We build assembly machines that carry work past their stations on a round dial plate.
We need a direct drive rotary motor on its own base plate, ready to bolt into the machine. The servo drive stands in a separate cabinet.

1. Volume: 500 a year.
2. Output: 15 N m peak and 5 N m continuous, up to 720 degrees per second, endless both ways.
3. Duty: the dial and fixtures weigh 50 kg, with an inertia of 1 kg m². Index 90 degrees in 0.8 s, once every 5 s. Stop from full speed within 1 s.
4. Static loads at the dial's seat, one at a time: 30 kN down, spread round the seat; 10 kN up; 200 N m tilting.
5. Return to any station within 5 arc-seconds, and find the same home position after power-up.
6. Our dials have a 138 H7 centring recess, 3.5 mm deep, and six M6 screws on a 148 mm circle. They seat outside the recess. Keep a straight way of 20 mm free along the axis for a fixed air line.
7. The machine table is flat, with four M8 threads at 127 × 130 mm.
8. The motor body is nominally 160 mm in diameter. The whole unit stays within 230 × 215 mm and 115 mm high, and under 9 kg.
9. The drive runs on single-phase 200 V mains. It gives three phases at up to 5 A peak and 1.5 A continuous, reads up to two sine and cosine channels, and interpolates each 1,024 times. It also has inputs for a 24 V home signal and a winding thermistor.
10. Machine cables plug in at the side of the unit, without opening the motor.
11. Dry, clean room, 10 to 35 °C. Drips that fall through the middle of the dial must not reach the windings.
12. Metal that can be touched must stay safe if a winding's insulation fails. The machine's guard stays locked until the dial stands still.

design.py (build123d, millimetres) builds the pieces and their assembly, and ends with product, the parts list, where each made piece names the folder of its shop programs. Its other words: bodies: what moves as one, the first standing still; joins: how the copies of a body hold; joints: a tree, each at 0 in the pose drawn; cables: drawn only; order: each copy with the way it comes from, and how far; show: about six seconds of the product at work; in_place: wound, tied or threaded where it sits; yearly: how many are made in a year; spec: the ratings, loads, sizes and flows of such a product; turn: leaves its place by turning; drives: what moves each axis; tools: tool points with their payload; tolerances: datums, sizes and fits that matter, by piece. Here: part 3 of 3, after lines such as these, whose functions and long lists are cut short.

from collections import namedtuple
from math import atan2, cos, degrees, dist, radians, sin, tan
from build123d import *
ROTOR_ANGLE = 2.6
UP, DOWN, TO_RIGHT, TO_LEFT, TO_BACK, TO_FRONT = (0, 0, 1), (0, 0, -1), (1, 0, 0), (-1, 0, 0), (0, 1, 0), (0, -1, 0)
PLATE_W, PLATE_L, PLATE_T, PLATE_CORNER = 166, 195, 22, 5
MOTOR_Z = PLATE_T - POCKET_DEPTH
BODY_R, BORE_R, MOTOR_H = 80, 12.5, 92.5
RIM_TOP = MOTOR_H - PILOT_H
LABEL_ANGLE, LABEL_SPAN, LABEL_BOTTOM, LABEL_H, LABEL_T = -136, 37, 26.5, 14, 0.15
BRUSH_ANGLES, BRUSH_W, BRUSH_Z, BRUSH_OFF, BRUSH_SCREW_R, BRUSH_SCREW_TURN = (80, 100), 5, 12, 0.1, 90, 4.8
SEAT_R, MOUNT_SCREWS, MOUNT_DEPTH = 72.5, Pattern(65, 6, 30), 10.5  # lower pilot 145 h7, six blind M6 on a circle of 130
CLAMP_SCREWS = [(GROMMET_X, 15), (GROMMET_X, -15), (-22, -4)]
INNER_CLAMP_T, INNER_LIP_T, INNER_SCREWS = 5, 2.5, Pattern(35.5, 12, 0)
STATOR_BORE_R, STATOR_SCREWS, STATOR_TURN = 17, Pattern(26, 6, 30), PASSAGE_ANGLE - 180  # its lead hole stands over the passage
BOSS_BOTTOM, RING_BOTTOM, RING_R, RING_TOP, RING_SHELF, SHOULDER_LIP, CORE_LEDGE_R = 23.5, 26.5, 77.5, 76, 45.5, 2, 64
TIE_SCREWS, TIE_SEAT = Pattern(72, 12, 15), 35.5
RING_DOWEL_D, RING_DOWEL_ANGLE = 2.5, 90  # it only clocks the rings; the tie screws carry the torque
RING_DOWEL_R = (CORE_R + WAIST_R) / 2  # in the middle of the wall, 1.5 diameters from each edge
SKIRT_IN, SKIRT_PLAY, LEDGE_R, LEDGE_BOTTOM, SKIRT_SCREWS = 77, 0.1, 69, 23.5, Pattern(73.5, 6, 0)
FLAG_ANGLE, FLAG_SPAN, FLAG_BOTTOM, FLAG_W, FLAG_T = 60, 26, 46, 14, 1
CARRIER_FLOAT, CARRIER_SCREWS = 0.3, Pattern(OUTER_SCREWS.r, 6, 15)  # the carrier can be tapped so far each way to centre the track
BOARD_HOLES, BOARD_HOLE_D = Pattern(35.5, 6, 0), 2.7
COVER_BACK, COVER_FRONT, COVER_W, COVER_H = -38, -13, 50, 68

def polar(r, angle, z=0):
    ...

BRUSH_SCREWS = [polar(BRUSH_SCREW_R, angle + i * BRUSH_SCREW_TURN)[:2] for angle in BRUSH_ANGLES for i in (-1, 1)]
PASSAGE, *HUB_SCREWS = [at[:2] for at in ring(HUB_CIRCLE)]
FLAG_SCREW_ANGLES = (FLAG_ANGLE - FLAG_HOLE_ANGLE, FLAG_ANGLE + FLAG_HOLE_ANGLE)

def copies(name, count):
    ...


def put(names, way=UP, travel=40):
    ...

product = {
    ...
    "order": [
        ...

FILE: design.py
        {"group": "motor", "steps": [
            {"put": ["Hub-1"]}, put("Stator dowel-1", travel=50), put(["Hub dowel-1", *copies("Head dowel", 4)], DOWN), put("@bearing seat", travel=80),
            put("Inner clamp shim-1", travel=60), put("Inner clamp ring-1", travel=60), put(copies("Inner clamp screw", INNER_SCREWS.count), travel=60),
            put("@stator", travel=50), put(copies("Stator screw", STATOR_SCREWS.count), travel=50),  # a press lowers it on the hub's spigot, against the magnets' pull
            put("Upper ring-1"), put("Top flange-1"), put(copies("Tie screw", TIE_SCREWS.count), DOWN, 90),
            put("Skirt-1", DOWN, 50), put(copies("Skirt screw", SKIRT_SCREWS.count), DOWN),
            put("Shield-1", DOWN), put(copies("Standoff", BOARD_HOLES.count), DOWN), put("@board", DOWN), put(copies("Board screw", BOARD_HOLES.count), DOWN),
            # With the rotor turning on its bearing under a microscope, the carrier is tapped until the track runs true to 0.005; then its screws are drawn up.
            put("@disc", DOWN), put(copies("Carrier screw", CARRIER_SCREWS.count), DOWN),
            # Each head's gap is gauged with a feeler from the side, and its signals are checked through a full turn, before the foot goes on.
            put(copies("Head shim", 2), DOWN), put(copies("Encoder detector head", 2), DOWN), put(copies("Head screw", 4), DOWN),
            put("Foot-1", DOWN), put(copies("Hub screw", len(HUB_SCREWS)), DOWN), *[put(name, DOWN) for name in ("Toothed washer-1", "Earth lug-1", "Earth screw-1")],
            put(copies("Grommet", 2), DOWN), put("Cable clamp-1", DOWN), put(copies("Cable clamp screw", len(CLAMP_SCREWS)), DOWN),
            put("Home flag-1", polar(1, ROTOR_ANGLE + FLAG_ANGLE)),
            *[put(screw, polar(1, ROTOR_ANGLE + angle)) for screw, angle in zip(copies("Flag screw", 2), FLAG_SCREW_ANGLES)],
            put("Label-1", polar(1, LABEL_ANGLE + LABEL_SPAN / 2))]},
        {"group": "hood", "steps": [{"put": ["Cover body-1"]}, put("Cover front-1", TO_RIGHT)]},
        {"group": "panel", "steps": [
            {"put": ["Socket panel-1"]}, put(copies("Clinch nut", 6)[4:], TO_RIGHT, 10), put("Earth stud-1", TO_LEFT, 20), put(copies("Clinch nut", 4), TO_FRONT, 10),
            *[put(name, TO_RIGHT, 50) for name in ("Toothed washer-2", "Earth lug-2", "Earth nut-1")],
            put(["Power socket-1", "Signal socket-1"], TO_BACK), put(copies("Socket screw", 4), TO_BACK)]},
        {"group": "home switch", "steps": [{"put": ["Sensor bracket-1"]}, put("Home switch-1", TO_RIGHT), put(copies("Switch screw", 2), TO_LEFT)]},
        {"put": ["Base plate-1"]}, put("Plate dowel-1"), put("@motor"), put(copies("Mounting screw", MOUNT_SCREWS.count), DOWN),
        put(copies("Earth brush", len(BRUSH_ANGLES))), put(copies("Brush screw", len(BRUSH_SCREWS))),
        put("Support block-1", TO_LEFT), put(copies("Block screw", 2), TO_LEFT), put("@home switch", TO_LEFT),
        put(copies("Bracket washer", 2), TO_LEFT), put(copies("Bracket screw", 2), TO_LEFT), put("@panel", TO_BACK), put(copies("Panel screw", 2), TO_BACK),
        put("Cover screw-2", TO_LEFT, 50), *[{"put": [plug], "path": [[0, -18, 0], [-30, 0, 0]]} for plug in ("Phase plug-1", "Signal plug-1")],
        put("@hood", travel=110), put("Cover screw-1", TO_LEFT, 50), put(copies("Hood washer", 2), TO_LEFT), put(copies("Hood screw", 2), TO_LEFT),
    ],
    "show": [{"move": {"turn": 180 - FLAG_ANGLE - ROTOR_ANGLE}, "seconds": 1.2},
             *[{"move": {"turn": 180 - FLAG_ANGLE - ROTOR_ANGLE + 90 * k}, "seconds": 0.8} for k in (1, 2, 3, 4)],
             {"move": {"turn": 0}, "seconds": 1.6}],
    "tolerances": {"Middle ring": {"features": [{"at": [round(v, 2) for v in polar(RING_DOWEL_R, RING_DOWEL_ANGLE, RING_TOP - 3)], "size": "H7"}]}},  # the reamed seat of the ring dowel
    "spec": {
        "grams": 7540,
        "size": [PLATE_W - COVER_BACK + 2, PLATE_L, MOTOR_Z + MOTOR_H],
        "mates": [["Top flange-1", "PCD 148"], ["Top flange-1", "M6"], ["Foot-1", "PCD 130"]],
        "volts": 200,
        # The static thrust is spread round the rim by the bolted load; it may also be 10 kN pulling or 200 N m tilting
        "loads": [{"joint": "turn", "newton_metres": 15}, {"on": "Top flange-1", "newtons": 30000, "way": [0, 0, -1], "at": [0, 0, MOTOR_Z + RIM_TOP]}],
    },
}
